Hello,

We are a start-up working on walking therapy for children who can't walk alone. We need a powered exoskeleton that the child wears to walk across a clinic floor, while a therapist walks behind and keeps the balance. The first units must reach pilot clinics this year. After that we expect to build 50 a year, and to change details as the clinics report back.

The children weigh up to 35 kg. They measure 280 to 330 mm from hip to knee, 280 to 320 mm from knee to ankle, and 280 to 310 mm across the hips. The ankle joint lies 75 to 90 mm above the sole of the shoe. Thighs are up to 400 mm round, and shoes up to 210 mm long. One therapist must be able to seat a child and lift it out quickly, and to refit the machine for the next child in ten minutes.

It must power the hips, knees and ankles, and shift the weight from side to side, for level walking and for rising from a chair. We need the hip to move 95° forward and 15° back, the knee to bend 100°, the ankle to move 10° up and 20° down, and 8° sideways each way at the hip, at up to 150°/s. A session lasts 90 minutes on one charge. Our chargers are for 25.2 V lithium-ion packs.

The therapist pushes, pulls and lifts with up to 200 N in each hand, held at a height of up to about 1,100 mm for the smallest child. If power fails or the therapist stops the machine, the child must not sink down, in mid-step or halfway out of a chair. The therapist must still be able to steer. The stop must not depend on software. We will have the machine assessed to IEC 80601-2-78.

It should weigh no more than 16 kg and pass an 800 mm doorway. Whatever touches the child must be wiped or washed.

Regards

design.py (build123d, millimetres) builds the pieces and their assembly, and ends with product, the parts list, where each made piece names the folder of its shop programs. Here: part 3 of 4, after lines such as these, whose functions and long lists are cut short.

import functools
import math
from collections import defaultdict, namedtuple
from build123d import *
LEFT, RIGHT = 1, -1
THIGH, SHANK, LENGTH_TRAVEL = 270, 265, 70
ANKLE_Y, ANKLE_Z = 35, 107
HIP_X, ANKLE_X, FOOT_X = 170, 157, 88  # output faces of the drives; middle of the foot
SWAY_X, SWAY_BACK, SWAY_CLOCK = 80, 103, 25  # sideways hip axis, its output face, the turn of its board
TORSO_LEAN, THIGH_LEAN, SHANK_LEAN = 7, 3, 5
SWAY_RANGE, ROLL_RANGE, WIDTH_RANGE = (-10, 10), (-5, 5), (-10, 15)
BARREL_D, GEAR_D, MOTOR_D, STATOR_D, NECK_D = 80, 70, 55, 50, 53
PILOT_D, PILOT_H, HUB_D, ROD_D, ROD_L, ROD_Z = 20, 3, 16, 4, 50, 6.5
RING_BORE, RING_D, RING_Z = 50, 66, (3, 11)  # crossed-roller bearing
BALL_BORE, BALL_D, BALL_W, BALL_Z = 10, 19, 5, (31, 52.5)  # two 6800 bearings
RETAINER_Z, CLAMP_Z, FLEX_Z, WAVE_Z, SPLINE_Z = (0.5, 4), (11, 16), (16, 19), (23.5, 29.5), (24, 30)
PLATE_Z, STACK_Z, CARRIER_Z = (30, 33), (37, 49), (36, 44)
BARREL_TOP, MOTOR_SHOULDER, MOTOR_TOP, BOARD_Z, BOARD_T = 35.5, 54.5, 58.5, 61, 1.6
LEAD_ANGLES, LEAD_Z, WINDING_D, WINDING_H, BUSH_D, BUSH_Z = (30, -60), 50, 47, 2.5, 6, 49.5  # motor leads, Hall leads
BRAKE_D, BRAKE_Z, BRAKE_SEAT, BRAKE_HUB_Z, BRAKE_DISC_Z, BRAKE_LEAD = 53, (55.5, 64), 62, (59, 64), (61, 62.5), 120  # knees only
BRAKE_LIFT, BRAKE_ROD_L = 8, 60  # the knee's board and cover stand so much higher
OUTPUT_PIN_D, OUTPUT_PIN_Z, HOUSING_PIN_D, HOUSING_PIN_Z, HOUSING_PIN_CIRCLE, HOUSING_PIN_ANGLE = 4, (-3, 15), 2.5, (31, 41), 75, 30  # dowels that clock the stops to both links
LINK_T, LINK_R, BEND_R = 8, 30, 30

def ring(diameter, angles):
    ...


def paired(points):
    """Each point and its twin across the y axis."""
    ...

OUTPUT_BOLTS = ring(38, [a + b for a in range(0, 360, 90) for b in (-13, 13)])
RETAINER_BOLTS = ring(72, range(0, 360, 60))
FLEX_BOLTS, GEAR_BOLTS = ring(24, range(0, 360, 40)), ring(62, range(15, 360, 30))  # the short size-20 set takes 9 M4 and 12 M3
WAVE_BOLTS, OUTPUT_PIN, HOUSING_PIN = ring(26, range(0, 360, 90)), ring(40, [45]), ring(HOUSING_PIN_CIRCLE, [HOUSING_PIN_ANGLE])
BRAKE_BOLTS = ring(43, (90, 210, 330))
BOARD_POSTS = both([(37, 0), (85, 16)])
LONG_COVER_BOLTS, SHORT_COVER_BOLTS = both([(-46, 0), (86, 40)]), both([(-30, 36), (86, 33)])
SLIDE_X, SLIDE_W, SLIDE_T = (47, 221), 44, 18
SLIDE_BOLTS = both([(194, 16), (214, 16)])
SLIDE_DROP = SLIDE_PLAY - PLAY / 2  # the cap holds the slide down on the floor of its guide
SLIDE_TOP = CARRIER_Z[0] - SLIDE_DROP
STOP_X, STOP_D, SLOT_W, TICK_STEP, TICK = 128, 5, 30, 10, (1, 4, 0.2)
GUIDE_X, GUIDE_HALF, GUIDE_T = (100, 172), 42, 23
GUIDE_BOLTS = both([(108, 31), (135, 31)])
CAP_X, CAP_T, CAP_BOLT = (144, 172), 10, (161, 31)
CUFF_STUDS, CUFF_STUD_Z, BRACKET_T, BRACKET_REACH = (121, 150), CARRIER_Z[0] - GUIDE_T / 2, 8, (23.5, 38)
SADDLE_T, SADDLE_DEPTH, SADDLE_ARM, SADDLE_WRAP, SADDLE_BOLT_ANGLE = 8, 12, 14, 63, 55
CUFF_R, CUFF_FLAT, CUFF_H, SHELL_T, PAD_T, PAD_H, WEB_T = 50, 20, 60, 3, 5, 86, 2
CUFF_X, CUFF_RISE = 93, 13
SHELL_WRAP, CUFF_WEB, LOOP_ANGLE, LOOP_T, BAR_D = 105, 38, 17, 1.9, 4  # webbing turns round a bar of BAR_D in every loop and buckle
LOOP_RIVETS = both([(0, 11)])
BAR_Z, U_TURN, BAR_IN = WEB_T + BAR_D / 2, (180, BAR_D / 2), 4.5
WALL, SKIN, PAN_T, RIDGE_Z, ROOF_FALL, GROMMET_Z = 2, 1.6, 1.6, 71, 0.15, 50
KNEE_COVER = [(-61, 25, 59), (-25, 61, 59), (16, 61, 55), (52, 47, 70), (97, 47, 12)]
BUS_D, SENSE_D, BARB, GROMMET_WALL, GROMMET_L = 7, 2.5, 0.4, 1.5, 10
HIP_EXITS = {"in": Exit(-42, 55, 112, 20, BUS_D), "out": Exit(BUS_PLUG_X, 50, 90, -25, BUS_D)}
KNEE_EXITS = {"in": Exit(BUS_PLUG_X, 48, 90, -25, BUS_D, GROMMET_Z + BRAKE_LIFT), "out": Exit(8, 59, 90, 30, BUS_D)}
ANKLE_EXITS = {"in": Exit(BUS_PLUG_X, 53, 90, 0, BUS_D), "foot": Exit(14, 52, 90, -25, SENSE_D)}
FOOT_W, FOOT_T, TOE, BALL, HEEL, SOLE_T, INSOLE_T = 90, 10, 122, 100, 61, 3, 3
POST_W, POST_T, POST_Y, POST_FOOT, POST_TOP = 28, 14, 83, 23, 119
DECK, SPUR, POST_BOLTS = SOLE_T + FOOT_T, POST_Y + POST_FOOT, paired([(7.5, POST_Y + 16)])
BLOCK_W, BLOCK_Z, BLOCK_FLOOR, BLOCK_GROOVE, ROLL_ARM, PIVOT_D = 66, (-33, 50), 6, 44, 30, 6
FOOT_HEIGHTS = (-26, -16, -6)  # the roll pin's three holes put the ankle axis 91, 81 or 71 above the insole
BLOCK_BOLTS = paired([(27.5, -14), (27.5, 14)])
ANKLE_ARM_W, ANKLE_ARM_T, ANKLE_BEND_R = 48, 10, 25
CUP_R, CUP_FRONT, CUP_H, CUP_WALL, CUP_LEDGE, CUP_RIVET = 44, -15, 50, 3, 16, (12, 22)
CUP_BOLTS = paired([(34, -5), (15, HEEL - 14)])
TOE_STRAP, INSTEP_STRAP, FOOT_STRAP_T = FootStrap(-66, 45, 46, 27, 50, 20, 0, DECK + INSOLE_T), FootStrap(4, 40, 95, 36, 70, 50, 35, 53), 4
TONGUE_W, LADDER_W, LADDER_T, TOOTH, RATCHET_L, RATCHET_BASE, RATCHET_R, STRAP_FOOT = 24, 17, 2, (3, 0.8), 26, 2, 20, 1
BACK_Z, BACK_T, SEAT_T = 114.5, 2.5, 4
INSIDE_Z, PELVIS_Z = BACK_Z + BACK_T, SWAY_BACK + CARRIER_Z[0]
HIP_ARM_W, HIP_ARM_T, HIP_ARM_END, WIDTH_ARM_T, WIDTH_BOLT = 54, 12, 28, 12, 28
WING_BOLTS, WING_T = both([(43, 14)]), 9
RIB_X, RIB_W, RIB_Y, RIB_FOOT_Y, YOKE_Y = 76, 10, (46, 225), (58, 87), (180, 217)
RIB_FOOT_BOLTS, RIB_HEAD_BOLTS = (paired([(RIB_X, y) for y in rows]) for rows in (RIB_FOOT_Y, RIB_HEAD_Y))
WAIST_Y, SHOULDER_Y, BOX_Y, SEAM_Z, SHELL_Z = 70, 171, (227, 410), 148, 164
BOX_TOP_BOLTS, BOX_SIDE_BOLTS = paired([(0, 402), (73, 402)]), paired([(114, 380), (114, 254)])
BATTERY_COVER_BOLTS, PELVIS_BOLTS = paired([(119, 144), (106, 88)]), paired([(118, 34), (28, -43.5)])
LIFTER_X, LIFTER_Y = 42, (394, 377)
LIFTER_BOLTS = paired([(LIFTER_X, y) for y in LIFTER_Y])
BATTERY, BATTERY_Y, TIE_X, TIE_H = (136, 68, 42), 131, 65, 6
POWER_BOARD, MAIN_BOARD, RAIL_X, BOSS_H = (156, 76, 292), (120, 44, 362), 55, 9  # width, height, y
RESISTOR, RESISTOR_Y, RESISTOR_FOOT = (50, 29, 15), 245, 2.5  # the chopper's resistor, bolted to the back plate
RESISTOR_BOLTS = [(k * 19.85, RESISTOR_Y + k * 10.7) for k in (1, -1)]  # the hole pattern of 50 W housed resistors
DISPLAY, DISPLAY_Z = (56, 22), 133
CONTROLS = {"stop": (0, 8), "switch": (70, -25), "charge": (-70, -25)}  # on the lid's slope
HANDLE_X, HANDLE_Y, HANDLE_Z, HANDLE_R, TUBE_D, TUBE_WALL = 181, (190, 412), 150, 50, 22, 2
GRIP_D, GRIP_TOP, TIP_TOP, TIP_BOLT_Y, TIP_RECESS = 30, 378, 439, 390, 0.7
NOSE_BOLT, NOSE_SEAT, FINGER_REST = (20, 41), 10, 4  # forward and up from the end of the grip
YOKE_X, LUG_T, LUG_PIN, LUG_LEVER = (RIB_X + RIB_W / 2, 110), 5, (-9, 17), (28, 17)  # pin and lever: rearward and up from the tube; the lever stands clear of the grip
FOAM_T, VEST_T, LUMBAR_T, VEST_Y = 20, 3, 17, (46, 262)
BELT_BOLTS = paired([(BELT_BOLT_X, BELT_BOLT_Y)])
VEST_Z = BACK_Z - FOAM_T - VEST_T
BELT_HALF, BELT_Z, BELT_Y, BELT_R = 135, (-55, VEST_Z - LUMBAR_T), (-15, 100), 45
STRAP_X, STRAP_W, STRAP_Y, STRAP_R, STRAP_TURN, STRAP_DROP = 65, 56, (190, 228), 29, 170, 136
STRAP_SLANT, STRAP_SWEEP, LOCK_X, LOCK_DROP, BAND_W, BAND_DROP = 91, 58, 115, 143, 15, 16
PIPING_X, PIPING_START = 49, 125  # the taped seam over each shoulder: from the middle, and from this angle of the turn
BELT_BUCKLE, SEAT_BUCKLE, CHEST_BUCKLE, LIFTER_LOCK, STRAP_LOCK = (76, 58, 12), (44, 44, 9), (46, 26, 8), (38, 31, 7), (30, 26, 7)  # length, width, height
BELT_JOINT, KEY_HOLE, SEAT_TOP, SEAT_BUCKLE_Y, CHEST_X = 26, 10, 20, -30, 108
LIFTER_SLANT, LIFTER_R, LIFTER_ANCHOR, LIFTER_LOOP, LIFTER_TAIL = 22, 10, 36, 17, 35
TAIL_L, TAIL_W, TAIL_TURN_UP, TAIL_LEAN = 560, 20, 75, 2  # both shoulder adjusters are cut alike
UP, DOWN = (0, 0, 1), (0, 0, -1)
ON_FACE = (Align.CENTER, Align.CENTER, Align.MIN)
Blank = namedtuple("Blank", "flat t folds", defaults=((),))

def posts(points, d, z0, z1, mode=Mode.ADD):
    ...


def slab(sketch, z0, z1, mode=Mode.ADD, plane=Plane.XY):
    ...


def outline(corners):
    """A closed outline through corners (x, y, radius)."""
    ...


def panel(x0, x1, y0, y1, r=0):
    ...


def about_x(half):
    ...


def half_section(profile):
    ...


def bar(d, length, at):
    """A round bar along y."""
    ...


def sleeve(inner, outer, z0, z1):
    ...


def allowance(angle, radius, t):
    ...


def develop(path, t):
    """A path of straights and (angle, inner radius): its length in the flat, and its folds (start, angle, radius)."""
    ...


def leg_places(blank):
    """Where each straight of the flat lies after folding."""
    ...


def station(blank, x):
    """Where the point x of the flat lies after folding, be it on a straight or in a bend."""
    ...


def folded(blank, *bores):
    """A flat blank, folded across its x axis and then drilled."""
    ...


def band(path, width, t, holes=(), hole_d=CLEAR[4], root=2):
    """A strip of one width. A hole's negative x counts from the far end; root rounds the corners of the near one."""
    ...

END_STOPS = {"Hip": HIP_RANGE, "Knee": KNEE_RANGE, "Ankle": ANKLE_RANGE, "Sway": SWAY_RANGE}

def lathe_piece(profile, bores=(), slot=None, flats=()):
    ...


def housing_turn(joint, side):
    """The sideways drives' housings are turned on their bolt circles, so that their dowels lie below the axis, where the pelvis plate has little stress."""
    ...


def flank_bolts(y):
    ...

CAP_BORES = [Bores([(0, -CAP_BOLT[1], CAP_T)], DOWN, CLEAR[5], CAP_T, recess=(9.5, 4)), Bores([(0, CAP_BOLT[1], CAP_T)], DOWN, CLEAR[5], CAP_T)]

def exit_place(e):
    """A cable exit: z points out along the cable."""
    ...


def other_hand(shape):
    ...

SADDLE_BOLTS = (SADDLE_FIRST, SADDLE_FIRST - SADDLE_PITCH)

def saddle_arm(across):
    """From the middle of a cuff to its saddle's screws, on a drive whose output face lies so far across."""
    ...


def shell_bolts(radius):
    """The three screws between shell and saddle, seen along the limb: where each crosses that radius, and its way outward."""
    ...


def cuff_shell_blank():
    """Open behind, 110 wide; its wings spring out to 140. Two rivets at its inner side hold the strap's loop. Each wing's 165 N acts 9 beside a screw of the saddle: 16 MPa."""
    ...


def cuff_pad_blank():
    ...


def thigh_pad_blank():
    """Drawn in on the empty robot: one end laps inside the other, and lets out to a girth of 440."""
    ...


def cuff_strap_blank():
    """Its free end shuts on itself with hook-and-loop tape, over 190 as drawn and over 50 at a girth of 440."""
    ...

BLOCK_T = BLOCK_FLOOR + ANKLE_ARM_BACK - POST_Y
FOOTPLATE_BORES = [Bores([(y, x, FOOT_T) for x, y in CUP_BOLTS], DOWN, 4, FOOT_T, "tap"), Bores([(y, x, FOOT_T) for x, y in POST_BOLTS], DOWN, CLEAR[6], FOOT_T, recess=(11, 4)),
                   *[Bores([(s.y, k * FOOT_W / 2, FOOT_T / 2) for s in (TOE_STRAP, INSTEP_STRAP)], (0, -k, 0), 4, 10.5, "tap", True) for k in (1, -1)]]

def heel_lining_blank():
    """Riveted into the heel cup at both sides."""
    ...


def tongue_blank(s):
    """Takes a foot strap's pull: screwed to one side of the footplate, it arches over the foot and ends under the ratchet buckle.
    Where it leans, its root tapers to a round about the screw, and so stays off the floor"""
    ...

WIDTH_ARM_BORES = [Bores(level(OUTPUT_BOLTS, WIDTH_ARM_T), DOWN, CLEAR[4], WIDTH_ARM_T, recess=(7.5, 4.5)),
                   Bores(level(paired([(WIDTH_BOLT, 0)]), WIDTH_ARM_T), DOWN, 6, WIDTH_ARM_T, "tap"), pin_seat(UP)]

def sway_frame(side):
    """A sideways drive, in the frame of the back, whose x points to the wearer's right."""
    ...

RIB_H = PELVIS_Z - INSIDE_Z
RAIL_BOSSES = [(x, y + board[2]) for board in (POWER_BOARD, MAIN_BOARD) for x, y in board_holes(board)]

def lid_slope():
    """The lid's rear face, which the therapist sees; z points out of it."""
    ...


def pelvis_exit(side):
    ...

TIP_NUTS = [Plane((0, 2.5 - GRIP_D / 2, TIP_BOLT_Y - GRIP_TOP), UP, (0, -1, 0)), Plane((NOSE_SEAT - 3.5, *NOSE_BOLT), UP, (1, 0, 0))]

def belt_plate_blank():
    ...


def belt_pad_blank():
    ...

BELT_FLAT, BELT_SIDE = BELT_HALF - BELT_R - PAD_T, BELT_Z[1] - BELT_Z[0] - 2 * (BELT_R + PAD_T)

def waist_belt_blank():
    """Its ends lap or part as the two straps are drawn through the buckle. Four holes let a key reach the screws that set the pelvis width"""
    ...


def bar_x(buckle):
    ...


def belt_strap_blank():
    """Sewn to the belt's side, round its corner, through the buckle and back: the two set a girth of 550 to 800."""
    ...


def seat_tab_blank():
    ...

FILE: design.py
def dog_leg(length, width, tip, side):
    knee = length - STRAP_SLANT
    corners = [(0, -width / 2, 4), (knee, -width / 2, 80), (length, STRAP_SWEEP - tip / 2, 3), (length, STRAP_SWEEP + tip / 2, 3), (knee, width / 2, 80), (0, width / 2, 4)]
    return outline([(x, -side * y, r) for x, y, r in corners[::-side]])


def shoulder_strap_blank(side):
    """Up the vest, over the shoulder, then down and outward to its ladder lock."""
    length, folds = develop([STRAP_Y[1] - STRAP_Y[0], (STRAP_TURN, STRAP_R), STRAP_DROP], PAD_T)
    return Blank(dog_leg(length, STRAP_W, 44, side), PAD_T, folds)


def make_shoulder_strap_left():
    return folded(shoulder_strap_blank(LEFT))


def make_shoulder_strap_right():
    return other_hand(make_shoulder_strap_left())


def shoulder_webbing_blank():
    return Blank(dog_leg(STRAP_DROP, 20, 24, RIGHT) & panel(BAND_DROP + BAND_W, STRAP_DROP, -STRAP_W, 2 * STRAP_W), WEB_T)


def make_shoulder_webbing():
    return folded(shoulder_webbing_blank())


def shoulder_band_blank():
    """The stitched band across a shoulder strap, over the end of its webbing."""
    return band([STRAP_W], BAND_W, WEB_T)


def make_shoulder_band():
    return folded(shoulder_band_blank())


def shoulder_piping_blank():
    return band([3, (STRAP_TURN - PIPING_START, STRAP_R + PAD_T), BAND_DROP], 5, WEB_T)


def make_shoulder_piping():
    return folded(shoulder_piping_blank())


def tail_blank(*end):
    """Sets a shoulder strap's length. Straight webbing: sewn to the vest's back, it runs forward through the belt, under the arm and up through the ladder lock,
    and its spare end hangs down. It lets the loop out by 280."""
    r, rise, turn = 8, 18, math.radians(STRAP_TURN)
    low_z = VEST_Z - STRAP_R - PAD_T + (STRAP_R + PAD_T + WEB_T - r) * math.cos(turn) - (LOCK_DROP + bar_x(STRAP_LOCK) + rise) * math.sin(turn)
    path = [32, (90, r), VEST_Z - WEB_T - r - low_z, (270 - STRAP_TURN, r), rise, (-180, BAR_D / 2), 30, (-5, 20)]
    return band([*path, TAIL_L - develop([*path, *end], WEB_T)[0], *end], TAIL_W, WEB_T)


def long_tail_blank():
    return tail_blank()


def make_long_tail():
    return folded(long_tail_blank())


def short_tail_blank():
    return tail_blank(U_TURN, TAIL_TURN_UP)


def make_short_tail():
    return folded(short_tail_blank())


def chest_strap_blank():
    return band([CHEST_X - bar_x(CHEST_BUCKLE), U_TURN, 55], 20, WEB_T)


def make_chest_strap():
    return folded(chest_strap_blank())


def lifter_tab_blank():
    """Hangs a ladder lock from two screws on the back plate."""
    return band([LIFTER_ANCHOR, (LIFTER_SLANT, LIFTER_R), LIFTER_LOOP, U_TURN, 12], 25, WEB_T, [(LIFTER_Y[0] + 8 - y, 0) for y in LIFTER_Y])


def make_lifter_tab():
    return folded(lifter_tab_blank())


def lifter_strap_blank():
    """From its free end through the ladder lock, and down to the top of a shoulder strap."""
    drop = LIFTER_Y[0] + 8 - LIFTER_ANCHOR - (STRAP_Y[1] + STRAP_R + PAD_T) - (LIFTER_R + WEB_T)
    slope = drop / math.cos(math.radians(LIFTER_SLANT)) - LIFTER_LOOP - 2 * bar_x(LIFTER_LOCK)
    return band([LIFTER_TAIL, U_TURN, slope, (90 - LIFTER_SLANT, LIFTER_R), 20], 25, WEB_T)


def make_lifter_strap():
    return folded(lifter_strap_blank())


# ================================================================ bought parts
HEADS = {"ISO4762": {2: (3.8, 2, 1.5), 3: (5.5, 3, 2.5), 4: (7, 4, 3), 5: (8.5, 5, 4)}, "ISO7380": {3: (5.7, 1.65, 2), 4: (7.6, 2.2, 2.5), 5: (9.5, 2.75, 3), 6: (10.5, 3.3, 4)},
         "ISO10642": {3: (6.72, 1.86, 2), 4: (8.96, 2.48, 2.5)}}  # across, high, key
WASHERS = {4: (4.3, 12, 1), 6: (6.4, 12, 1.6)}  # bore, across, thick


def make_screw(standard, d, length):
    across, high, key = HEADS[standard][d]
    head = {"ISO4762": [(d, 0), (across, 0), (across, high, 0.3), (0, high)], "ISO10642": [(d, -high), (across, 0), (0, 0)],
            "ISO7380": [(d, 0), (across, 0), (0.92 * across, 0.4 * high), (0.5 * across, high), (0, high)]}[standard]
    with BuildPart() as part:
        revolve(half_section([(0, -length), (d, -length), *head]), Axis.Z)
        with BuildSketch(Plane.XY.offset(head[-1][1])):
            RegularPolygon(key / 2, 6, major_radius=False)
        extrude(amount=-0.6 * high, mode=Mode.SUBTRACT)
    return part.part


def make_nut(d, flats, high):
    with BuildPart() as part:
        with BuildSketch():
            RegularPolygon(flats / 2, 6, major_radius=False)
            Circle(d / 2, mode=Mode.SUBTRACT)
        extrude(amount=high)
    return part.part


def make_washer(d):
    hole, across, thick = WASHERS[d]
    return sleeve(hole, across, 0, thick)


def make_pin(d, length):
    return lathe_piece([(0, 0), (d, 0, 0.4), (d, length, 0.4), (0, length)])


def make_standoff(lift=0):
    high = BOARD_Z + lift - CARRIER_Z[1]
    with BuildPart() as part:
        with BuildSketch():
            RegularPolygon(2.5, 6, major_radius=False)
        extrude(amount=high)
        posts([(0, 0)], 3, -6, 0)
        posts([(0, 0)], 3, high - 7, high, Mode.SUBTRACT)
    return part.part


CAM_Z, CAM_D, LEVER_L = 12, 16, 63


def make_lever_stud(length):
    with BuildPart() as part:
        revolve(half_section([(0, -length), (5, -length), (5, 0), (18, 0), (18, CAM_Z - CAM_D / 2, 1), (5, CAM_Z - CAM_D / 2), (5, CAM_Z), (0, CAM_Z)]), Axis.Z)
        with Locations(Location((0, 0, CAM_Z), (90, 0, 0))):
            Cylinder(4, CAM_D)
    return part.part


def make_lever_handle():
    top = CAM_Z + CAM_D / 2
    with BuildPart() as part:
        with BuildSketch(Plane.XZ):
            with Locations((0, CAM_Z)):
                Circle(CAM_D / 2)
            add(outline([(2, CAM_Z - 3, 0), (16, top - 6, 10), (LEVER_L, top - 3, 1.5), (LEVER_L, top + 1, 1.5), (2, top - 0.5, 0)]))
            with Locations((0, CAM_Z)):
                Circle(4.05, mode=Mode.SUBTRACT)
        extrude(amount=7.5, both=True)
        slab(panel(-CAM_D, 3, -2.7, 2.7), 0, CAM_Z + 3, Mode.SUBTRACT)
    return part.part


def make_grommet(d):
    """Moulded on to the wires and their sleeve; its collar lies in the groove of its seat."""
    body, collar, half = d + 2 * GROMMET_WALL, d + 4 * GROMMET_WALL, GROMMET_L / 2
    return lathe_piece([(d, -half), (body, -half, 0.5), (body, -1), (collar, -1), (collar, 1), (body, 1), (body, half, 0.5), (d, half)])


def make_ratchet_buckle():
    """The ladder runs through it toward +x; its sprung pawl lies in a tooth, and lifting the lever frees it. A stud under it holds it."""
    half, channel, roof = RATCHET_L / 2, LADDER_W / 2 + 0.5, RATCHET_BASE + LADDER_T
    with BuildPart() as part:
        slab(panel(-half, half, -TONGUE_W / 2, TONGUE_W / 2, 3), 0, 10)
        slab(panel(-half, half, -channel, channel), RATCHET_BASE, 10, Mode.SUBTRACT)
        pawl = [(-2, roof + 0.3, 0), (0, roof + 0.1 - TOOTH[1], 0), (0, roof + 0.3, 0), (10, roof + 1, 2), (10, 13, 3), (-19, 19, 1), (-20, 16, 1), (-8, 7, 2)]
        slab(outline(pawl), -channel, channel, plane=Plane.XZ)
        posts([(0, 0)], 4, -4.5, 0)
    return part.part


def make_strap_loop():
    """A loop for webbing on a tab that is riveted to a cuff's shell."""
    angle, half = math.radians(LOOP_ANGLE), CUFF_WEB / 2 + 1
    x, z = (CUFF_R + BAR_Z) * math.sin(angle) - 2 * math.cos(angle), (CUFF_R + BAR_Z) * math.cos(angle) + 2 * math.sin(angle) - CUFF_R
    with BuildPart() as part:
        slab(outline(about_x([(-14, 12, 9), (9, half + BAR_D, 0)])), 0, LOOP_T)
        for y in (half, -half - BAR_D):
            slab(panel(2, x + BAR_D, y, y + BAR_D, 1), 0, BAR_D + 0.5)
        bar(BAR_D, 2 * half, (x, 0, z))
        posts(LOOP_RIVETS, 4.2, 0, LOOP_T, Mode.SUBTRACT)
    return part.part


def make_rivet(d, grip):
    head = [(d, 0), (1.75 * d, 0), (1.5 * d, 0.3 * d), (0.9 * d, 0.5 * d), (0, 0.6 * d)]
    return lathe_piece([(across, -grip - z) for across, z in head[::-1]] + head)


def make_chest_slider():
    """A bridge over the chest strap, where it crosses the shoulder's webbing."""
    with BuildPart() as part:
        slab(panel(-5, 5, -14, 14, 2), 0, WEB_T + 2.5)
        slab(panel(-5, 5, -10.5, 10.5), 0, WEB_T, Mode.SUBTRACT)
        slab(panel(-2, 2, -10.5, 10.5), 0, WEB_T + 2.5, Mode.SUBTRACT)
    return part.part


def make_buckle(length, width, thick):
    """A closed side-release buckle, or a ladder lock. At each end the webbing turns round a bar, and its pull locks it there."""
    with BuildPart() as part:
        slab(panel(-length / 2, length / 2, -width / 2, width / 2, 2), 0, thick)
        chamfer(part.edges().group_by(Axis.Z)[-1], 1)
        slab(panel(-1.5, 1.5, 3 - width / 2, width / 2 - 3), thick - 2, thick, Mode.SUBTRACT)
        for y0, y1 in ((2, width / 2), (-width / 2, -2)):
            slab(panel(11 - length / 2, length / 2 - 11, y0, y1), 2, thick - 2, Mode.SUBTRACT)
        for x in (length / 2 - BAR_IN, BAR_IN - length / 2):
            slab(panel(x - BAR_IN, x + BAR_IN, 2.5 - width / 2, width / 2 - 2.5), 0, thick, Mode.SUBTRACT)
            bar(BAR_D, width - 5, (x, 0, BAR_Z))
    return part.part


def make_battery():
    with BuildPart() as part:
        Box(*BATTERY, align=ON_FACE)
        fillet(part.edges().filter_by(Axis.Y), 6)
    return part.part


def make_chopper_resistor():
    length, width, high = RESISTOR
    with BuildPart() as part:
        with Locations((0, RESISTOR_Y)):
            Box(length, width, RESISTOR_FOOT, align=ON_FACE)
            Box(length, width / 2, high, align=ON_FACE)
        chamfer(part.edges().filter_by(Axis.X).group_by(Axis.Z)[-1], 3)
        posts(RESISTOR_BOLTS, 3.2, 0, RESISTOR_FOOT, Mode.SUBTRACT)
    return part.part


def make_status_display():
    with BuildPart() as part:
        Box(*DISPLAY, 1.5, align=ON_FACE)
        slab(panel(-20, 20, -6, 6), -6, 0)
    return part.part


def make_stop_button():
    return lathe_piece([(0, -28), (15, -28), (15, -10), (16, -10), (16, 0), (24, 0), (24, 5), (14, 5), (14, 11), (30, 11), (30, 20, 4), (0, 20)])


def make_power_switch():
    with BuildPart() as part:
        slab(panel(-10.5, 10.5, -7.5, 7.5), 0, 2)
        slab(panel(-9.5, 9.5, -6.35, 6.35), -11, 0)
        slab(outline([(-8, 2, 0), (8, 2, 0), (8, 5, 0), (-8, 3, 0)]), -5, 5, plane=Plane.XZ)
        for x in (-3.5, 3.5):
            slab(panel(x - 0.4, x + 0.4, -2.4, 2.4), -17, -11)
    return part.part


def make_charge_socket():
    return lathe_piece([(0, -13), (6.5, -13), (6.5, -8), (8, -8), (8, 0), (10, 0), (10, 2), (5.6, 2), (5.6, -7), (0, -7)])


# ================================================================ where each copy goes, and in what order
PLACES, BODIES = defaultdict(list), {"back": []}
JOINS, JOINTS, STOPS, COUPLES, DRIVES, TOOLS, HARNESSES = [], [], [], [], [], [], []
SIDES = {LEFT: "left", RIGHT: "right"}
Unit = namedtuple("Unit", "frame rear stator plate board")
UNITS, BRAKES, GROMMETS, FOOT_PARTS = {}, {}, {}, {}


def point(frame, *at):
    return [round(v, 4) for v in (frame * Pos(*at)).position]


def way(frame, direction=UP):
    return [round(v, 6) for v in ((frame * Pos(*direction)).position - frame.position).normalized()]

def facing(origin, z_dir, x_dir=None):
    return Plane(origin=origin, x_dir=x_dir, z_dir=z_dir).location


def over(frame, points, z):
    return [frame * Pos(x, y, z) for x, y in points]


def under(frame, points, z):
    return [place * FLIP for place in over(frame, points, z)]


def by_leg(blank, leg):
    """Brings the middle of a symmetric band, which lies on that straight, to the origin."""
    return (leg_places(blank)[leg] * Pos(blank.flat.bounding_box().center().X, 0)).inverse()


def by_fold(blank, fold):
    """Brings the start of that fold of a band to the origin."""
    return station(blank, blank.folds[fold][0]).inverse()


def upward(lean):
    return Vector(0, -math.sin(math.radians(lean)), math.cos(math.radians(lean)))


FLIP = Rot(180, 0, 0)
ANKLE = Vector(0, ANKLE_Y, ANKLE_Z)
KNEE = ANKLE + upward(SHANK_LEAN) * SHANK
HIP = KNEE + upward(THIGH_LEAN) * THIGH
BACK = facing(HIP, upward(TORSO_LEAN - 90), (-1, 0, 0))


def new(piece, place, body):
    PLACES[piece].append(place)
    BODIES.setdefault(body, []).append(name := f"{piece}-{len(PLACES[piece])}")
    return name


class Stage:
    """A sub-assembly. Pieces come from a direction in their own frame."""

    def __init__(self, name, body):
        self.name, self.body, self.steps = name, body, []

    def many(self, piece, places, direction=UP, travel=45, body=None, join=None):
        names = [new(piece, place, body or self.body) for place in places]
        self.steps.append({"put": names, "from": way(places[0], direction), "travel": travel})
        JOINS.extend([name, *join] for name in names if join)
        return names

    def put(self, piece, place, *args, **words):
        return self.many(piece, [place], *args, **words)[0]

    def screws(self, piece, places, body=None):
        return self.many(piece, places, UP, int(piece.split("x")[-1]) + 2, body)

    def on_washers(self, d, length, places, body=None):
        self.many(f"Washer M{d}", places, UP, length + 2, body)
        return self.screws(f"Button screw M{d}x{length}", [place * Pos(0, 0, WASHERS[d][2]) for place in places], body)

    def unit(self, parts, place, direction=UP, travel=30):
        names = [new(piece, place, body or self.body) for piece, body in parts.items()]
        self.steps.append({"put": names, "from": way(place, direction), "travel": travel})
        return names

    def thread(self, piece, place, sewn_to, *buckles):
        """A strap that is sewn on at one end, and threaded through a loop or hitched round a buckle's bar."""
        self.steps.append({"put": [name := new(piece, place, self.body)], "in_place": "threaded"})
        JOINS.extend([[name, sewn_to, "sew"], *[[name, buckle, "tie"] for buckle in buckles]])
        return name

    def hang(self, piece, place, tab):
        """A buckle in the bight of a tab, which is then sewn shut."""
        self.steps.append({"put": [name := new(piece, place, self.body)], "along": tab})
        JOINS.append([name, tab, "sew"])
        return name

    def lever(self, length, place):
        return self.unit({f"Lever stud {length}": None, f"Lever handle {length}": None}, place, travel=length + 1)

    def detour(self, frame, *moves):
        """The last step's way in, as straight moves from its place outward."""
        self.steps[-1] = {"put": self.steps[-1]["put"], "path": [list((frame * Pos(*m)).position - frame.position) for m in moves]}

    def take(self, other, frame, direction=UP, travel=80):
        self.steps += [{"group": other.name, "steps": other.steps}, {"put": [f"@{other.name}"], "from": way(frame, direction), "travel": travel}]


def drive(name, frame, link, parent, child, housed_on, axis, kind, posed=0, turn=0):
    """One joint: output bearing, strain-wave set and frameless motor, without the plate that carries it."""
    output, spinning = child if housed_on == parent else parent, f"{name} rotor"
    sense, limits = 1 if housed_on == parent else -1, [v - posed for v in END_STOPS[kind]]
    clocked = facing(frame.position, frame.z_axis.direction, link.x_axis.direction)
    gear, braked = Stage(f"{name} drive", housed_on), kind == "Knee"
    rod_top = ROD_Z + ROD_L + BRAKE_LIFT * braked
    flange = gear.put("Output flange", clocked, body=output)
    gear.put("Output pin", *over(clocked, OUTPUT_PIN, OUTPUT_PIN_Z[0]), body=output, join=(flange, "press"))
    gear.put("Bearing shim", frame, body=output)
    gear.unit({"Output bearing outer ring": None, "Output bearing inner ring": output}, frame)
    stop = gear.put(f"{kind} stop plate {name.split()[0]}", clocked, body=output)
    flexspline = gear.put("Flexspline", clocked, body=output)
    gear.screws("Cap screw M4x16", over(clocked, FLEX_BOLTS, FLEX_Z[1]), output)
    piece, length = ("Knee sensor rod", BRAKE_ROD_L) if braked else ("Sensor rod", ROD_L)
    rod = gear.put(piece, frame * Pos(0, 0, rod_top - length), body=output, join=(flange, "glue"))  # set to height with a gauge
    housing = gear.put("Gear housing", barrel := frame * Rot(0, 0, turn), travel=60)
    gear.put("Housing pin", *over(barrel, HOUSING_PIN, HOUSING_PIN_Z[0]), join=(housing, "press"))
    retainer = gear.put("Bearing retainer", barrel, DOWN)
    gear.screws("Countersunk screw M3x8", under(barrel, RETAINER_BOLTS, RETAINER_Z[0]))
    gear.put("Output seal", frame, DOWN, join=(retainer, "press"))
    gear.put("Circular spline", frame)

    rotor = Stage(f"{name} rotor set", spinning)
    shaft = rotor.put("Knee rotor shaft" if braked else "Rotor shaft", frame)
    magnets = rotor.put("Motor rotor", frame, DOWN, join=(shaft, "glue"))
    for z, direction in zip(BALL_Z, (DOWN, UP)):
        inner, _ = rotor.unit({"Rotor bearing inner ring": None, "Rotor bearing outer ring": housed_on}, frame * Pos(0, 0, z), direction)
        JOINS.append([inner, shaft, "press"])
    rotor.put("Motor plate", frame, DOWN, body=housed_on)
    cam = Stage(f"{name} wave generator set", spinning)
    wave, hub = cam.put("Wave generator", frame), cam.put("Wave hub", frame, join=(shaft, "press"))
    cam.screws("Countersunk screw M3x6", over(frame, WAVE_BOLTS, WAVE_Z[1]))
    rotor.take(cam, frame, DOWN, 45)
    gear.take(rotor, frame)

    motor = Stage(f"{name} stator set", housed_on)
    cup = motor.put("Knee motor housing" if braked else "Motor housing", frame)
    stator = motor.put("Motor stator", frame, DOWN, join=(cup, "glue"))
    for x, y in ring(STATOR_D + 0.3, LEAD_ANGLES):
        motor.put("Lead bush", frame * facing((x, y, BUSH_Z), (x, y, 0)), UP, 12, join=(cup, "press"))
    gear.take(motor, frame)
    if braked:
        BRAKES[name], disc = gear.unit({"Brake body": None, "Brake disc": spinning}, frame)
        JOINS.append([disc, shaft, "glue"])
        gear.screws("Cap screw M2x10", over(frame, BRAKE_BOLTS, BRAKE_SEAT))
    gear.put("Sensor magnet", frame * Pos(0, 0, rod_top), body=output, join=(rod, "glue"))

    JOINTS.append({"name": name, "type": "hinge", "on": parent, "moves": child, "at": point(frame, 0, 0, sum(RING_Z) / 2), "axis": axis, "range": limits})
    STOPS.extend({"joint": name, "at": v, "between": [stop, housing]} for v in limits)
    JOINTS.append({"name": spinning, "type": "hinge", "on": housed_on, "moves": spinning, "at": point(frame, 0, 0, sum(STACK_Z) / 2), "axis": [sense * v for v in axis]})
    COUPLES.append({"follows": spinning, "drive": name, "ratio": -160, "between": [wave, flexspline], "unit": True})
    # 0.045 N m/A x 160 x 70%: 34 N m at 6.8 A and 64 N m at 12.7 A, which are also the gear's limits for mean and repeated peak torque; 4800 rpm gives 180 degrees a second.
    DRIVES.append({"joint": name, "by": [stator, magnets], "rated": 34, "peak": 64, "speed": 180, "brake": braked})
    return gear, stator


def bolt_drive(stage, name, frame, stator, plate, rear):
    standoff, z = ("Knee standoff", BOARD_Z + BRAKE_LIFT) if name in BRAKES else ("Board standoff", BOARD_Z)
    stage.screws("Cap screw M3x25", over(frame, GEAR_BOLTS, CARRIER_Z[1]))
    stage.many(standoff, over(frame, BOARD_POSTS, CARRIER_Z[1]))
    UNITS[name] = Unit(frame, rear, stator, plate, stage.put("Drive board", frame * Pos(0, 0, z)))
    stage.screws("Button screw M3x6", over(frame, BOARD_POSTS, z + BOARD_T))


def telescope(stage, name, unit, sliding, parent, child, axis):
    """The guide, slide and length clamp on a long carrier."""
    frame, rear = unit.frame, unit.rear
    pin = stage.put("Stop pin", frame * Pos(STOP_X, 0, CARRIER_Z[1] - 16), DOWN, join=(unit.plate, "press"))
    slide = new("Slide", frame * Pos(0, 0, SLIDE_TOP) * FLIP, sliding)
    stage.steps.append({"put": [slide], "from": way(frame, DOWN), "travel": 45})
    stage.put("Slide guide", frame, DOWN)
    stage.screws("Button screw M5x30", under(frame, GUIDE_BOLTS, CARRIER_Z[0] - GUIDE_T))
    seat = frame * Pos(CAP_BOLT[0], 0, SLIDE_TOP) * Rot(0, 0, 90 - 90 * rear)
    cap = stage.put("Clamp cap", seat)
    stage.screws("Cap screw M5x16", [seat * Pos(0, -CAP_BOLT[1], CAP_T - CAP_BORES[0].recess[1])])
    stage.lever(25, seat * Pos(0, CAP_BOLT[1], CAP_T) * Rot(0, 0, -90))
    JOINTS.append({"name": name, "type": "slide", "on": parent, "moves": child, "at": point(frame, STOP_X, 0, SLIDE_TOP - SLIDE_T / 2), "axis": axis,
                   "range": [0, LENGTH_TRAVEL], "holds_by": [cap, slide], "lifted": True})  # set with the empty robot seated, its feet off the floor
    STOPS.extend({"joint": name, "at": v, "between": [slide, pin]} for v in (0, LENGTH_TRAVEL))


def pan(stage, name, piece, exits, body):
    frame, rear = UNITS[name][:2]
    copy = stage.put(piece, frame, DOWN, 70, body)
    for key, e in exits.items():
        place = frame * exit_place(e._replace(y=rear * e.y, heading=rear * e.heading))
        GROMMETS[name, key] = stage.put("Bus grommet" if e.d == BUS_D else "Sensor grommet", place, (-1, 0, 0), 16, body, (copy, "snap")), place


def cover(stage, name, piece, bolts, body):
    frame, shell = UNITS[name].frame, Stage(f"{name} cover", body)
    copy = shell.put(piece, frame)
    shell.many("Insert M3", under(frame, bolts, CARRIER_Z[1]), join=(copy, "press"))  # knurled inserts, pressed in hot
    stage.take(shell, frame, travel=45)
    stage.many("Button screw M3x16", under(frame, bolts, CARRIER_Z[0] - PAN_T), UP, 50, body)


def cuff(stage, name, across, rise, limb_kg, body, saddle, lining, lining_blank, closure):
    """A cuff on the guide of that drive; rise is 1 where the drive's x points up the leg. Its frame: x outward, z rearward."""
    frame, rear = UNITS[name][:2]
    middle = frame * facing((sum(CUFF_STUDS) / 2 + rise * CUFF_RISE, rear * (CUFF_R - GUIDE_HALF), CUFF_X - across), (0, rear, 0), UP)
    made, up, arm = Stage(f"{name} cuff", body), rise * rear, saddle_arm(across)
    made.put(saddle, middle * Pos(0, SADDLE_T / 2, 0) * Rot(90, 0, 0))
    made.put("Cuff bracket", middle * Pos(arm, -up * CUFF_RISE, -CUFF_R) * FLIP, (0, up, 0))
    made.screws("Button screw M5x20", [middle * facing((arm, up * SADDLE_T / 2, -CUFF_R - z), (0, up, 0)) for z in SADDLE_BOLTS])
    shell = new("Cuff shell", middle * Pos(0, 0, -CUFF_R) * by_leg(cuff_shell_blank(), 1), body)
    made.steps.append({"put": [shell], "from": way(middle), "travel": 45})
    for (x, z), (out_x, out_z) in shell_bolts(math.sqrt((CUFF_R - SHELL_T) ** 2 - (HEADS["ISO7380"][4][0] / 2) ** 2)):
        made.screws("Button screw M4x10", [middle * facing((x, 0, z), (-out_x, 0, -out_z))])
    inner_side = middle * facing((-CUFF_FLAT / 2 - CUFF_R, 0, 0), (-1, 0, 0), UP)
    loop = made.put("Strap loop", inner_side, travel=15)
    made.many("Rivet", over(inner_side, LOOP_RIVETS, LOOP_T), travel=15, join=(loop, "stake"))
    made.put(lining, middle * Pos(CUFF_FLAT / 2, 0, SHELL_T - CUFF_R) * by_fold(lining_blank, 1), (0, 1, 0), PAD_H, join=(shell, "sew"))
    made.thread(closure, middle * Pos(-CUFF_FLAT / 2, 0, CUFF_R + WEB_T) * Rot(0, 180, 0) * by_fold(cuff_strap_blank(), 1), shell)
    stage.take(made, middle)
    stage.detour(middle, (-20, 0, 0), (0, 0, -170))
    for x, handle in zip(CUFF_STUDS, ((-1, 0, 0), UP)):
        stage.unit({"Lever stud 16": body, "Lever handle 16": body}, frame * facing((x, -rear * (GUIDE_HALF + BRACKET_T), CUFF_STUD_Z), (0, -rear, 0), handle))
    TOOLS.append({"on": shell, "at": point(middle, 0, 0, 0), "payload_kg": limb_kg})


def foot(side, arm):
    s = SIDES[side]
    floor, made = Pos(side * FOOT_X, ANKLE_Y, 0), Stage(f"{s} foot set", f"{s} foot")
    along = floor * Rot(0, 0, 90)
    plate = made.put("Footplate", along * Pos(0, 0, DECK) * FLIP)
    post = made.put("Heel post", floor * Plane.YZ.location, (0, 1, 0))
    made.screws("Button screw M6x16", under(floor, POST_BOLTS, SOLE_T + FOOTPLATE_BORES[1].recess[1]))
    made.put("Sole", along * Rot(0, 0, 180), DOWN, join=(plate, "glue"))
    cup = Stage(f"{s} heel cup set", made.body)
    cup.put("Heel cup", floor * Pos(0, 0, DECK))
    cup.put("Heel lining", floor * facing((0, HEEL - CUP_WALL, DECK + CUP_RIVET[1]), (0, -1, 0), (1, 0, 0)) * by_leg(heel_lining_blank(), 1))
    cup.detour(floor, (0, 0, CUP_H))
    for k in (1, -1):
        cup.put("Rivet", floor * facing((k * CUP_R, CUP_RIVET[0], DECK + CUP_RIVET[1]), (k, 0, 0)), travel=15)
    made.take(cup, floor, UP, 160)
    made.screws("Countersunk screw M4x10", over(floor, CUP_BOLTS, DECK + INSOLE_T))
    sensor = made.put("Foot sensor", floor * Pos(0, 0, DECK), UP, 60, join=(plate, "glue"))
    made.put("Insole", along * Pos(0, 0, DECK), UP, 60, join=(plate, "glue"))
    seat = floor * facing((0, POST_Y - BLOCK_FLOOR, ANKLE_Z), (0, 1, 0), (-1, 0, 0))
    made.put("Roll pin", seat * Pos(0, FOOT_HEIGHTS[0]), DOWN, 20, join=(post, "press"))
    block = made.put("Heel block", seat, DOWN, body=f"{s} heel")
    screw, = made.on_washers(6, 20, under(seat, [(0, FOOT_HEIGHTS[0] + ROLL_ARM)], 0))
    for name, strap in (("Toe", TOE_STRAP), ("Instep", INSTEP_STRAP)):  # both feet have their buckles on the wearer's right
        screw_z = SOLE_T + FOOT_T / 2
        leaning = floor * Pos(0, strap.y, screw_z) * Rot(strap.lean, 0, 0)
        upright = lambda k, z, out=0: leaning * facing((k * (FOOT_W / 2 + out), 0, z - screw_z), (k, 0, 0), UP)
        arch, blank = Stage(f"{s} {name.lower()} strap set", made.body), tongue_blank(strap)
        tongue = arch.put(f"{name} tongue", upright(1, STRAP_FOOT))
        buckle = upright(1, STRAP_FOOT) * station(blank, blank.flat.bounding_box().max.X - RATCHET_L / 2) * Rot(0, 0, 180)
        arch.put("Ratchet buckle", buckle * Pos(0, 0, LADDER_T), travel=15)
        arch.put("Buckle nut", buckle * FLIP, travel=6)
        arch.put(f"{name} strap", upright(1, strap.pad, -FOOT_STRAP_T), DOWN, 10, join=(tongue, "sew"))
        arch.detour(leaning, (0, 0, -70))
        made.take(arch, leaning, UP, 60)
        made.steps.append({"put": [new(f"{name} ladder", upright(-1, STRAP_FOOT), made.body)], "in_place": "threaded"})
        for k in (1, -1):
            made.on_washers(4, 12, [upright(k, screw_z, LADDER_T)])
    JOINTS.append({"name": f"{s} foot roll", "type": "hinge", "on": f"{s} heel", "moves": f"{s} foot", "at": point(seat, 0, FOOT_HEIGHTS[0], BLOCK_FLOOR / 2), "axis": way(seat),
                   "range": ROLL_RANGE, "holds_by": [block, post], "lifted": True})
    STOPS.extend({"joint": f"{s} foot roll", "at": v, "between": [screw, block]} for v in ROLL_RANGE)
    TOOLS.append({"on": plate, "at": point(floor, 0, (HEEL - TOE) / 2, DECK), "payload_kg": 0.5})
    FOOT_PARTS[side] = floor, post, sensor, arm
    return made, seat


def leg(robot, side):
    """Builds a leg from the hip arm down, and hangs it on its width arm."""
    s, out = SIDES[side], Vector(side, 0, 0)
    hip = facing(HIP + out * HIP_X, out, -upward(THIGH_LEAN))
    knee = facing(KNEE + out * (HIP_X - SLIDE_DROP), out, upward(THIGH_LEAN))
    link = facing(knee.position, out, -upward(SHANK_LEAN))
    ankle = facing(ANKLE + out * ANKLE_X, out, upward(SHANK_LEAN))
    hip_arm = BACK * facing((-side * HIP_X, 0, 0), (side, 0, 0), UP)
    ankle_arm = facing(ankle.position, -out, (0, 1, 0))
    arm, thigh, low_thigh, shank, low_shank, heel = (f"{s} {b}" for b in ("hip arm", "upper thigh", "lower thigh", "upper shank", "lower shank", "heel"))

    upper, stator = drive(f"{s} hip", hip, hip_arm, arm, thigh, thigh, [-1, 0, 0], "Hip", TORSO_LEAN - THIGH_LEAN)
    bolt_drive(upper, f"{s} hip", hip, stator, upper.put("Long carrier", hip), side)
    telescope(upper, f"{s} thigh length", UNITS[f"{s} hip"], low_thigh, thigh, low_thigh, way(hip, (1, 0, 0)))

    middle, stator = drive(f"{s} knee", knee, link, low_thigh, shank, low_thigh, [1, 0, 0], "Knee", SHANK_LEAN - THIGH_LEAN)
    bolt_drive(middle, f"{s} knee", knee, stator, middle.put("Short carrier", knee), -side)
    upper.take(middle, knee)
    upper.screws("Button screw M5x25", under(hip, SLIDE_BOLTS, SLIDE_TOP - SLIDE_T), low_thigh)
    pan(upper, f"{s} hip", f"Hip pan {s}", HIP_EXITS, thigh)
    pan(upper, f"{s} knee", f"Knee pan {s}", KNEE_EXITS, low_thigh)

    lower, stator = drive(f"{s} ankle", ankle, ankle_arm, low_shank, heel, low_shank, [-1, 0, 0], "Ankle", SHANK_LEAN)
    bolt_drive(lower, f"{s} ankle", ankle, stator, lower.put("Long carrier", ankle), -side)
    telescope(lower, f"{s} shank length", UNITS[f"{s} ankle"], shank, shank, low_shank, way(link, (1, 0, 0)))
    pan(lower, f"{s} ankle", f"Ankle pan {s}", ANKLE_EXITS, low_shank)
    lower.put("Knee link", link, DOWN, body=shank)
    lower.screws("Button screw M5x30", over(ankle, SLIDE_BOLTS, SLIDE_TOP), shank)
    stirrup = lower.put("Ankle arm", ankle_arm, body=heel)
    lower.screws("Button screw M4x20", over(ankle_arm, OUTPUT_BOLTS, ANKLE_ARM_T), heel)
    shoe, seat = foot(side, stirrup)
    lower.take(shoe, ankle_arm, UP, 120)
    lower.screws("Button screw M5x20", over(seat, BLOCK_BOLTS, BLOCK_T + ANKLE_ARM_T), heel)
    upper.take(lower, knee, DOWN, 100)
    upper.screws("Button screw M4x16", under(link, OUTPUT_BOLTS, -LINK_T), shank)

    bar = upper.put("Hip arm", hip_arm, body=arm)
    upper.screws("Button screw M4x20", over(hip_arm, OUTPUT_BOLTS, HIP_ARM_T), arm)
    wing = upper.put(f"Pelvis wing {s}", hip_arm * Pos(0, 0, HIP_ARM_T), body=arm)
    upper.screws("Button screw M5x16", over(hip_arm, WING_BOLTS, HIP_ARM_T + WING_T), arm)
    upper.put("Wing pad", hip_arm * Pos(33, -side * 73, HIP_ARM_T + WING_T), body=arm, join=(wing, "glue"))

    seat = BACK * facing((-side * SWAY_X, 0, SWAY_BACK), DOWN, (-side, 0, 0))
    rail = robot.put("Width arm", seat, body=f"{s} width arm")
    robot.screws("Cap screw M4x16", over(seat, OUTPUT_BOLTS, WIDTH_ARM_T - WIDTH_ARM_BORES[0].recess[1]), f"{s} width arm")
    robot.take(upper, seat, travel=60)
    screws = robot.on_washers(6, 25, over(seat, paired([(WIDTH_BOLT, 0)]), WIDTH_ARM_T + HIP_ARM_T), f"{s} width arm")
    JOINTS.append({"name": f"{s} pelvis width", "type": "slide", "on": f"{s} width arm", "moves": arm, "at": point(seat, 0, 0, WIDTH_ARM_T), "axis": [side, 0, 0],
                   "range": WIDTH_RANGE, "holds_by": [rail, bar]})
    STOPS.extend({"joint": f"{s} pelvis width", "at": v, "between": [screws[0], bar]} for v in WIDTH_RANGE)


def shell(stage, piece, inserts, bolts, screw="Button screw M4x10"):
    """A printed shell of the back, with its inserts, screwed on through the back plate."""
    made = Stage(f"{piece.lower()} set", "back")
    copy = made.put(piece, BACK)
    for insert, places in inserts:
        made.many(insert, places, travel=12, join=(copy, "press"))
    stage.take(made, BACK, travel=110)
    stage.screws(screw, under(BACK, bolts, BACK_Z))
    return made, copy


def back_frame(robot):
    robot.put("Back plate", BACK * Pos(0, 0, BACK_Z))
    robot.put("Chopper resistor", BACK * Pos(0, 0, INSIDE_Z))
    robot.screws("Button screw M3x8", over(BACK, RESISTOR_BOLTS, INSIDE_Z + RESISTOR_FOOT))
    robot.many("Resistor nut", under(BACK, RESISTOR_BOLTS, BACK_Z), travel=20)
    robot.many("Belt spacer", under(BACK, BELT_BOLTS, BACK_Z))
    robot.screws("Button screw M6x12", over(BACK, BELT_BOLTS, INSIDE_Z))
    for k in (1, -1):
        spine, across = Stage(f"{SIDES[-k]} spine", "back"), lambda x, y, z, to: BACK * facing((k * x, y, z), (k * to, 0, 0))
        spine.put("Spine rib", BACK * Pos(k * RIB_X, 0, INSIDE_Z) * Rot(0, 0, 90))
        yoke = spine.put("Handle yoke", BACK * facing((min(k * x for x in YOKE_X), 0, 0), (1, 0, 0), (0, 1, 0)), (0, 0, k))
        spine.screws("Button screw M6x20", [across(RIB_X - RIB_W / 2, y, INSIDE_Z + RIB_H / 2, -1) for y in YOKE_Y])
        spine.put("Stop pin", across(YOKE_X[1] + LUG_T, HANDLE_Y[0] + LUG_PIN[1], HANDLE_Z + LUG_PIN[0], -1), DOWN, 20, join=(yoke, "press"))
        robot.take(spine, BACK)
    robot.screws("Button screw M5x12", under(BACK, RIB_HEAD_BOLTS, BACK_Z))
    pelvis = Stage("pelvis", "back")
    plate = pelvis.put("Pelvis plate", BACK * Pos(0, 0, PELVIS_Z))
    for side, s in SIDES.items():
        frame = BACK * sway_frame(side)
        gear, stator = drive(f"{s} hip sway", frame, BACK * Rot(0, 0, 90 + 90 * side), "back", f"{s} width arm", "back", way(BACK, (0, 0, -side)), "Sway", turn=housing_turn("Sway", side))
        pelvis.take(gear, frame, DOWN)
        bolt_drive(pelvis, f"{s} hip sway", frame, stator, plate, side)
    robot.take(pelvis, BACK)
    robot.screws("Button screw M5x35", under(BACK, RIB_FOOT_BOLTS, BACK_Z))

    made, copy = shell(robot, "Pelvis shell", [("Insert M4", under(BACK, PELVIS_BOLTS, INSIDE_Z)), ("Insert M4", over(BACK, PELVIS_BOLTS, SHELL_Z))], PELVIS_BOLTS)
    for side, s in SIDES.items():
        place = BACK * exit_place(pelvis_exit(side))
        GROMMETS[f"{s} hip sway", "out"] = made.put("Bus grommet", place, (-1, 0, 0), 16, join=(copy, "snap")), place
    made, copy = shell(robot, "Box frame", [("Insert M4", under(BACK, BOX_TOP_BOLTS + LIFTER_BOLTS, INSIDE_Z)), ("Insert M3", over(BACK, RAIL_BOSSES, INSIDE_Z + BOSS_H))], BOX_TOP_BOLTS)
    made.put("Status display", DISPLAY_PLACE, join=(copy, "glue"))
    for piece, board in (("Power board", POWER_BOARD), ("Main board", MAIN_BOARD)):
        robot.put(piece, BACK * Pos(0, board[2], INSIDE_Z + BOSS_H))
    robot.screws("Button screw M3x6", over(BACK, RAIL_BOSSES, INSIDE_Z + BOSS_H + BOARD_T))
    bay = BACK * Pos(0, BATTERY_Y, INSIDE_Z)
    robot.put("Battery", bay, travel=70)
    robot.put("Battery cradle", bay, travel=70)
    robot.screws("Button screw M4x10", over(bay, paired([(RIB_X, 0)]), RIB_H + SEAT_T))


def back_covers(robot):
    robot.put("Pelvis lid", BACK)
    robot.screws("Button screw M4x10", over(BACK, PELVIS_BOLTS, SHELL_Z + SEAT_T))
    shell(robot, "Battery cover", [("Insert M4", under(BACK, BATTERY_COVER_BOLTS, INSIDE_Z))], BATTERY_COVER_BOLTS)
    lid, copy = shell(robot, "Box lid", [("Insert M4", under(BACK, BOX_SIDE_BOLTS, SEAM_Z))], BOX_SIDE_BOLTS, "Button screw M4x40")
    lid.put("Stop button", PANEL["stop"])
    lid.put("Stop button nut", PANEL["stop"] * Pos(0, 0, -WALL) * FLIP, travel=30)
    lid.put("Power switch", PANEL["switch"], join=(copy, "snap"))
    lid.put("Charge socket", PANEL["charge"])
    lid.put("Charge socket nut", PANEL["charge"] * Pos(0, 0, -WALL) * FLIP, travel=20)


def handle(robot, side):
    frame = BACK * facing((0, HANDLE_Y[0], HANDLE_Z), (0, 0, -side), (-side, 0, 0))
    made = Stage(f"{SIDES[side]} handle", "back")
    tube = made.put("Handle tube", frame)
    made.put("Handle lug", frame * facing((YOKE_X[1] + LUG_T * (side == RIGHT), 0, 0), (side, 0, 0), (0, 0, -side)), (0, 0, -side), 50, join=(tube, "weld"))  # TIG fillet on the outer side; then solution-treated, aged and checked for warping
    grip = new("Handle grip", frame, "back")
    made.steps.append({"put": [grip], "along": tube})
    JOINS.append([grip, tube, "glue"])
    top = BACK * facing((-side * HANDLE_X, GRIP_TOP, HANDLE_Z), (0, 1, 0), (1, 0, 0))
    made.put("Handle tip", top, join=(tube, "clamp"))
    made.screws("Button screw M4x30", [top * facing((0, GRIP_D / 2 - TIP_RECESS, TIP_BOLT_Y - GRIP_TOP), (0, 1, 0))])
    made.screws("Button screw M4x20", [top * facing((-NOSE_SEAT, *NOSE_BOLT), (-1, 0, 0))])
    for nut in TIP_NUTS:
        made.put("Tip nut", top * nut.location, travel=12)
    robot.take(made, frame, (1, 0, 0), 70)
    robot.lever(16, frame * facing((YOKE_X[1] + LUG_T, LUG_LEVER[1], -side * LUG_LEVER[0]), (1, 0, 0), (0, 1, 0)))


def vest(robot):
    made = Stage("vest", "back")
    foam = made.put("Back pad", BACK * Pos(0, 0, BACK_Z - FOAM_T), join=("Back plate-1", "glue"))  # on self-adhesive hook tape
    cloth = made.put("Vest back", BACK * Pos(0, 0, VEST_Z), DOWN, join=(foam, "glue"))
    lumbar = made.put("Lumbar pad", BACK * Pos(0, 0, BELT_Z[1]), DOWN, join=(cloth, "glue"))
    belt = made.put("Waist belt", BACK * Pos(BELT_FLAT, sum(BELT_Y) / 2, BELT_Z[1]) * FLIP * by_fold(waist_belt_blank(), 2), DOWN, join=(lumbar, "glue"))
    flap = made.put("Seat flap", BACK * Pos(0, 0, BELT_Z[1] - PAD_T - VEST_T), (0, -1, 0), 70, join=(belt, "sew"))
    place = BACK * Pos(0, sum(BELT_Y) / 2, BELT_Z[0]) * FLIP
    buckle = made.put("Belt buckle", place)
    for turn in (0, 180):
        made.thread("Belt strap", place * Rot(0, 0, turn) * Pos(-bar_x(BELT_BUCKLE), 0) * by_fold(belt_strap_blank(), 1), belt, buckle)
    place = BACK * facing((0, SEAT_BUCKLE_Y, BELT_Z[0]), DOWN, (0, -1, 0))
    tab = made.put("Seat tab", place * Pos(-bar_x(SEAT_BUCKLE), 0) * by_fold(seat_tab_blank(), 0), join=(belt, "sew"))
    buckle = made.hang("Seat buckle", place, tab)
    made.thread("Seat strap", BACK * facing((0, SEAT_TOP, BELT_Z[1] - PAD_T - VEST_T), DOWN, (0, -1, 0)), flap, buckle)
    blank = shoulder_strap_blank(LEFT)
    root = BACK * facing((0, STRAP_Y[0], VEST_Z), DOWN, (0, 1, 0))
    front = root * leg_places(blank)[1] * Pos(blank.flat.bounding_box().max.X - STRAP_DROP, 0)
    outside = front * Pos(0, 0, -WEB_T) * FLIP
    chest = outside * Pos(STRAP_SLANT, 0) * Rot(0, 0, 90)
    shoulders, halves, locks = {}, [], {}
    for side, s in SIDES.items():
        shoulders[side] = made.put(f"Shoulder strap {s}", root * Pos(0, -side * STRAP_X), (1, 0, 0), 180, join=(cloth, "sew"))
        webbing = made.put("Shoulder webbing", front * Pos(0, -side * STRAP_X) * (FLIP if side == LEFT else Pos(0, 0, -WEB_T)), (0, 0, side), join=(shoulders[side], "sew"))
        made.put("Shoulder band", outside * Pos(BAND_DROP + BAND_W / 2, side * STRAP_X - STRAP_W / 2, -WEB_T) * Rot(0, 0, 90), join=(shoulders[side], "sew"))
        crest = root * station(blank, blank.folds[0][0] + allowance(PIPING_START, STRAP_R, PAD_T))
        made.put("Shoulder piping", crest * Pos(0, -side * PIPING_X, -WEB_T) * by_fold(shoulder_piping_blank(), 0), DOWN, join=(shoulders[side], "sew"))
        place = outside * Pos(LOCK_DROP, side * LOCK_X)
        locks[side] = made.put("Strap lock", place, join=(webbing, "sew")), place
        inward = chest * Rot(0, 0, 90 + 90 * side)
        halves.append(made.put("Chest strap", inward * Pos(-CHEST_X, 0), join=(webbing, "sew")))
        made.put("Chest slider", inward * Pos(14 - CHEST_X, 0), join=(halves[-1], "sew"))
    made.steps.append({"put": [buckle := new("Chest buckle", chest, "back")], "along": halves[0]})
    JOINS.extend([half, buckle, "tie"] for half in halves)
    plate_z = BELT_Z[1] - PAD_T - belt_plate_blank().t
    robot.take(made, BACK, DOWN, 200)
    plate = robot.put("Belt plate", BACK * Pos(0, 0, plate_z), DOWN)
    robot.screws("Button screw M6x16", under(BACK, BELT_BOLTS, plate_z))
    robot.put("Belt pad", BACK * Pos(0, 0, plate_z - belt_pad_blank().t), DOWN, join=(plate, "glue"))
    for side, piece, blank in ((LEFT, "Long tail", long_tail_blank()), (RIGHT, "Short tail", short_tail_blank())):
        lock, place = locks[side]
        robot.thread(piece, place * Pos(bar_x(STRAP_LOCK), 0, WEB_T) * Rot(0, 0, -side * TAIL_LEAN) * Rot(0, 180, 0) * by_fold(blank, 2), cloth, lock)
    blank = lifter_tab_blank()
    for side in SIDES:
        anchor = BACK * facing((-side * LIFTER_X, LIFTER_Y[0] + 8, BACK_Z), DOWN, (0, -1, 0))
        tab, place = robot.put("Lifter tab", anchor), anchor * station(blank, blank.folds[1][0]) * Pos(bar_x(LIFTER_LOCK), 0)
        lock = robot.hang("Ladder lock", place, tab)
        robot.thread("Lifter strap", place * Pos(bar_x(LIFTER_LOCK) + LIFTER_TAIL, 0, 2 * BAR_Z) * Rot(0, 180, 0), shoulders[side], lock)
    robot.on_washers(4, 12, under(BACK, LIFTER_BOLTS, BACK_Z - WEB_T))


def dress_leg(robot, side):
    s = SIDES[side]
    cover(robot, f"{s} hip", f"Hip cover {s}", LONG_COVER_BOLTS, f"{s} upper thigh")
    cover(robot, f"{s} knee", f"Knee cover {s}", SHORT_COVER_BOLTS, f"{s} lower thigh")
    robot.detour(Location(), (-side * 65, 0, 0), (0, -200, 0))
    robot.screws("Button screw M3x16", [UNITS[f"{s} knee"].frame * facing(p, (0, side, 0)) for p in flank_bolts(side * KNEE_COVER[-1][1])], f"{s} lower thigh")
    cover(robot, f"{s} ankle", f"Ankle cover {s}", LONG_COVER_BOLTS, f"{s} lower shank")
    cuff(robot, f"{s} ankle", ANKLE_X, 1, 1.6, f"{s} lower shank", "Shank saddle", "Cuff pad", cuff_pad_blank(), "Cuff strap")
    cuff(robot, f"{s} hip", HIP_X, -1, 3.5, f"{s} upper thigh", "Thigh saddle", "Thigh pad", thigh_pad_blank(), "Cuff strap" if side == LEFT else "Outer tail")


DISPLAY_PLACE = BACK * facing((0, BOX_Y[1] - 1, DISPLAY_Z), (0, 1, 0), (1, 0, 0))

PANEL = {name: BACK * lid_slope() * Pos(*at) for name, at in CONTROLS.items()}


# ================================================================ wiring
# Rails: BAT, 25.2 V from the 40 A pack through a 30 A fuse; CHARGE, 29.4 V 2 A from the socket through a diode and a 3 A fuse. A charger that is plugged in holds the relay open.
#   ON, 25.2 V 1 A through the power switch; +3V3, 1 A from the power board's converter, for main board and display.
#   VM, 25.2 V through the 30 A relay and a 15 A fuse for each leg, on plugs of 15 A (30 A peak) and wire of 21 A; each drive board makes its own 3.3 V from it.
#   A drive draws its power, not its phase current: 1.6 A holding 64 N m, 7.3 A lifting it at 90 degrees a second. The controller shares out 15 A a leg, and 25 A for a second.
#   Before the relay closes, the controller charges VM through the stop button, a transistor and a PTC resistor. Above 31 V a chopper burns what the pack won't take back (75 W for 1.5 s in sitting down),
#   by the "resistor lead" in 2.2 ohms on the back plate. Stuck on, it draws 8 to 13 A: its 5 A fuse or the resistor's thermal fuse opens, and the controller sees either on CHOPPER.
# Each of the eight motors: the bridge on its drive board (6.8 A, 12.7 A peak) by its "motor leads"; its Hall sensors and thermistor by its "Hall leads".
#   Each joint's angle sensor sits on that board, over the magnet. The boards of a leg are chained: "feed", "hip bus", "knee bus", "ankle bus".
# Foot sensors: the ankle's board by the "foot lead" (J5 is spare on the other drive boards, as is the ankle's second bus socket).
# Knee brakes: spring-applied, lifted from VM by the knee's board through the "brake lead" (J6 is spare on the other boards), 0.17 A.
# Stop button: one contact to the controller; the other opens the relay and the precharge, and drops the chopper's threshold to 12.6 V. That sinks 100 to 170 W at the
#   15 to 19 V under which the drive boards' converters stop, more than the joints can feed back, so gate drivers, brakes and braking relays go dead without software.
#   Without VM (stop, switch, fuse, pack or plug), or with its controller in reset, each knee locks: 0.6 N m x 160 = 96 N m, 137 with the gear's friction, against 45 for
#   520 N on one knee bent 30 degrees and 62 on two bent 90. The other joints yield, for the therapist to steer by the handles: a relay on each board closes the windings
#   through 3 x 1.2 ohms, which damps with 0.34 N m for each degree a second, and at full speed draws 8.5 A (6 r.m.s.) and loads the gear with 61 N m.
BUS_WIRES = [("VM", "AWG16 silicone red", 15), ("GND", "AWG16 silicone black", 15)]
CAN_PAIR = {"kind": "2x0.34 twisted pair robot cable", "d": 3, "from": "a", "to": "b", "cores": [["CANH", "3", "3", "yellow", 0.05], ["CANL", "4", "4", "green", 0.05]]}
BUS_R, SENSE_R = 3.1, SENSE_D / 2


def thin(nets, size, amps):
    return [(net, f"{size} {colour}", amps) for net, colour in zip(nets.split(), ("red", "black", "yellow", "green", "blue", "white", "orange", "brown", "grey", "violet"))]


def socket(board, ref, **words):
    return {"board": board, "ref": ref, **words}


def terminal(copy, by, frame, at, out, row, **words):
    return {"on": copy, "by": by, "at": point(frame, *at), "out": way(frame, out), "row": way(frame, row), **words}


def held(frame, at, along, **words):
    return {"at": point(frame, *at), "along": way(frame, along), **words}


def grommet(unit, key):
    copy, place = GROMMETS[unit, key]
    return held(place, (0, 0, 0), UP, by=copy)


def led(frame, *points):
    return [point(frame, *p) for p in points]


def in_cover(unit, *points):
    """Points under a drive's cover, with y rearward."""
    return led(UNITS[unit].frame, *[(x, UNITS[unit].rear * y, z) for x, y, z in points])


def bus_socket(unit, rearward):
    return socket(UNITS[unit].board, "J1" if UNITS[unit].rear == rearward else "J2", keyed="both bus sockets carry the same nets")


def harness(name, after, a, b, wires, *runs, **holds):
    """Joins end a to end b, pin for pin."""
    HARNESSES.append({"name": name, "after": after, "ends": {"a": a, "b": b}, "holds": holds, "runs": list(runs),
                      "wires": [[net, f"a.{pin}", f"b.{pin}", size, amps] for pin, (net, size, amps) in enumerate(wires, 1)]})


def bus(*args, **holds):
    """The two supply wires, with the CAN pair beside them."""
    harness(*args, **holds)
    HARNESSES[-1]["cables"] = [CAN_PAIR]


def sleeved(*via):
    return {"via": list(via), "cover": "sleeve"}


def twisted(*via):
    return {"via": list(via), "cover": "twisted"}


def wire_motor(name, unit):
    motor, hall = (terminal(unit.stator, "lead", unit.frame, (x, y, LEAD_Z), (x, y, 0), (y, -x, 0)) for x, y in ring(WINDING_D, LEAD_ANGLES))
    lift = BRAKE_LIFT * (name in BRAKES)
    harness(f"{name} motor leads", unit.board, motor, socket(unit.board, "J3", fitted_in_place=True), thin("U V W", "AWG20 silicone", 6.8),
            ["a", 58 + lift / 2, *led(unit.frame, (29, 18, 51), (33, 27, 55 + lift / 4), (37, 35, 56 + lift / 2), (46, 36, 57 + lift)), "b"])
    harness(f"{name} Hall leads", unit.board, hall, socket(unit.board, "J4", fitted_in_place=True), thin("+3V3 GND HA HB HC TEMP", "AWG28 PTFE", 0.02),
            ["a", 40 + lift / 2, *led(unit.frame, (16, -29, 53), (13, -35, 56 + lift / 2), (3, -35, 58 + lift)), "b"])
    if lift:
        (x, y), = ring(BRAKE_D, [BRAKE_LEAD])
        harness(f"{name} brake lead", unit.board, terminal(BRAKES[name], "lead", unit.frame, (x, y, BRAKE_HUB_Z[0]), (x, y, 0), (y, -x, 0)), socket(unit.board, "J6"),
                thin("VM SINK", "AWG28 PTFE", 0.17), ["a", 46, *led(unit.frame, (-14, 33, 60), (0, 38, 63), (12, 34, 66)), "b"])
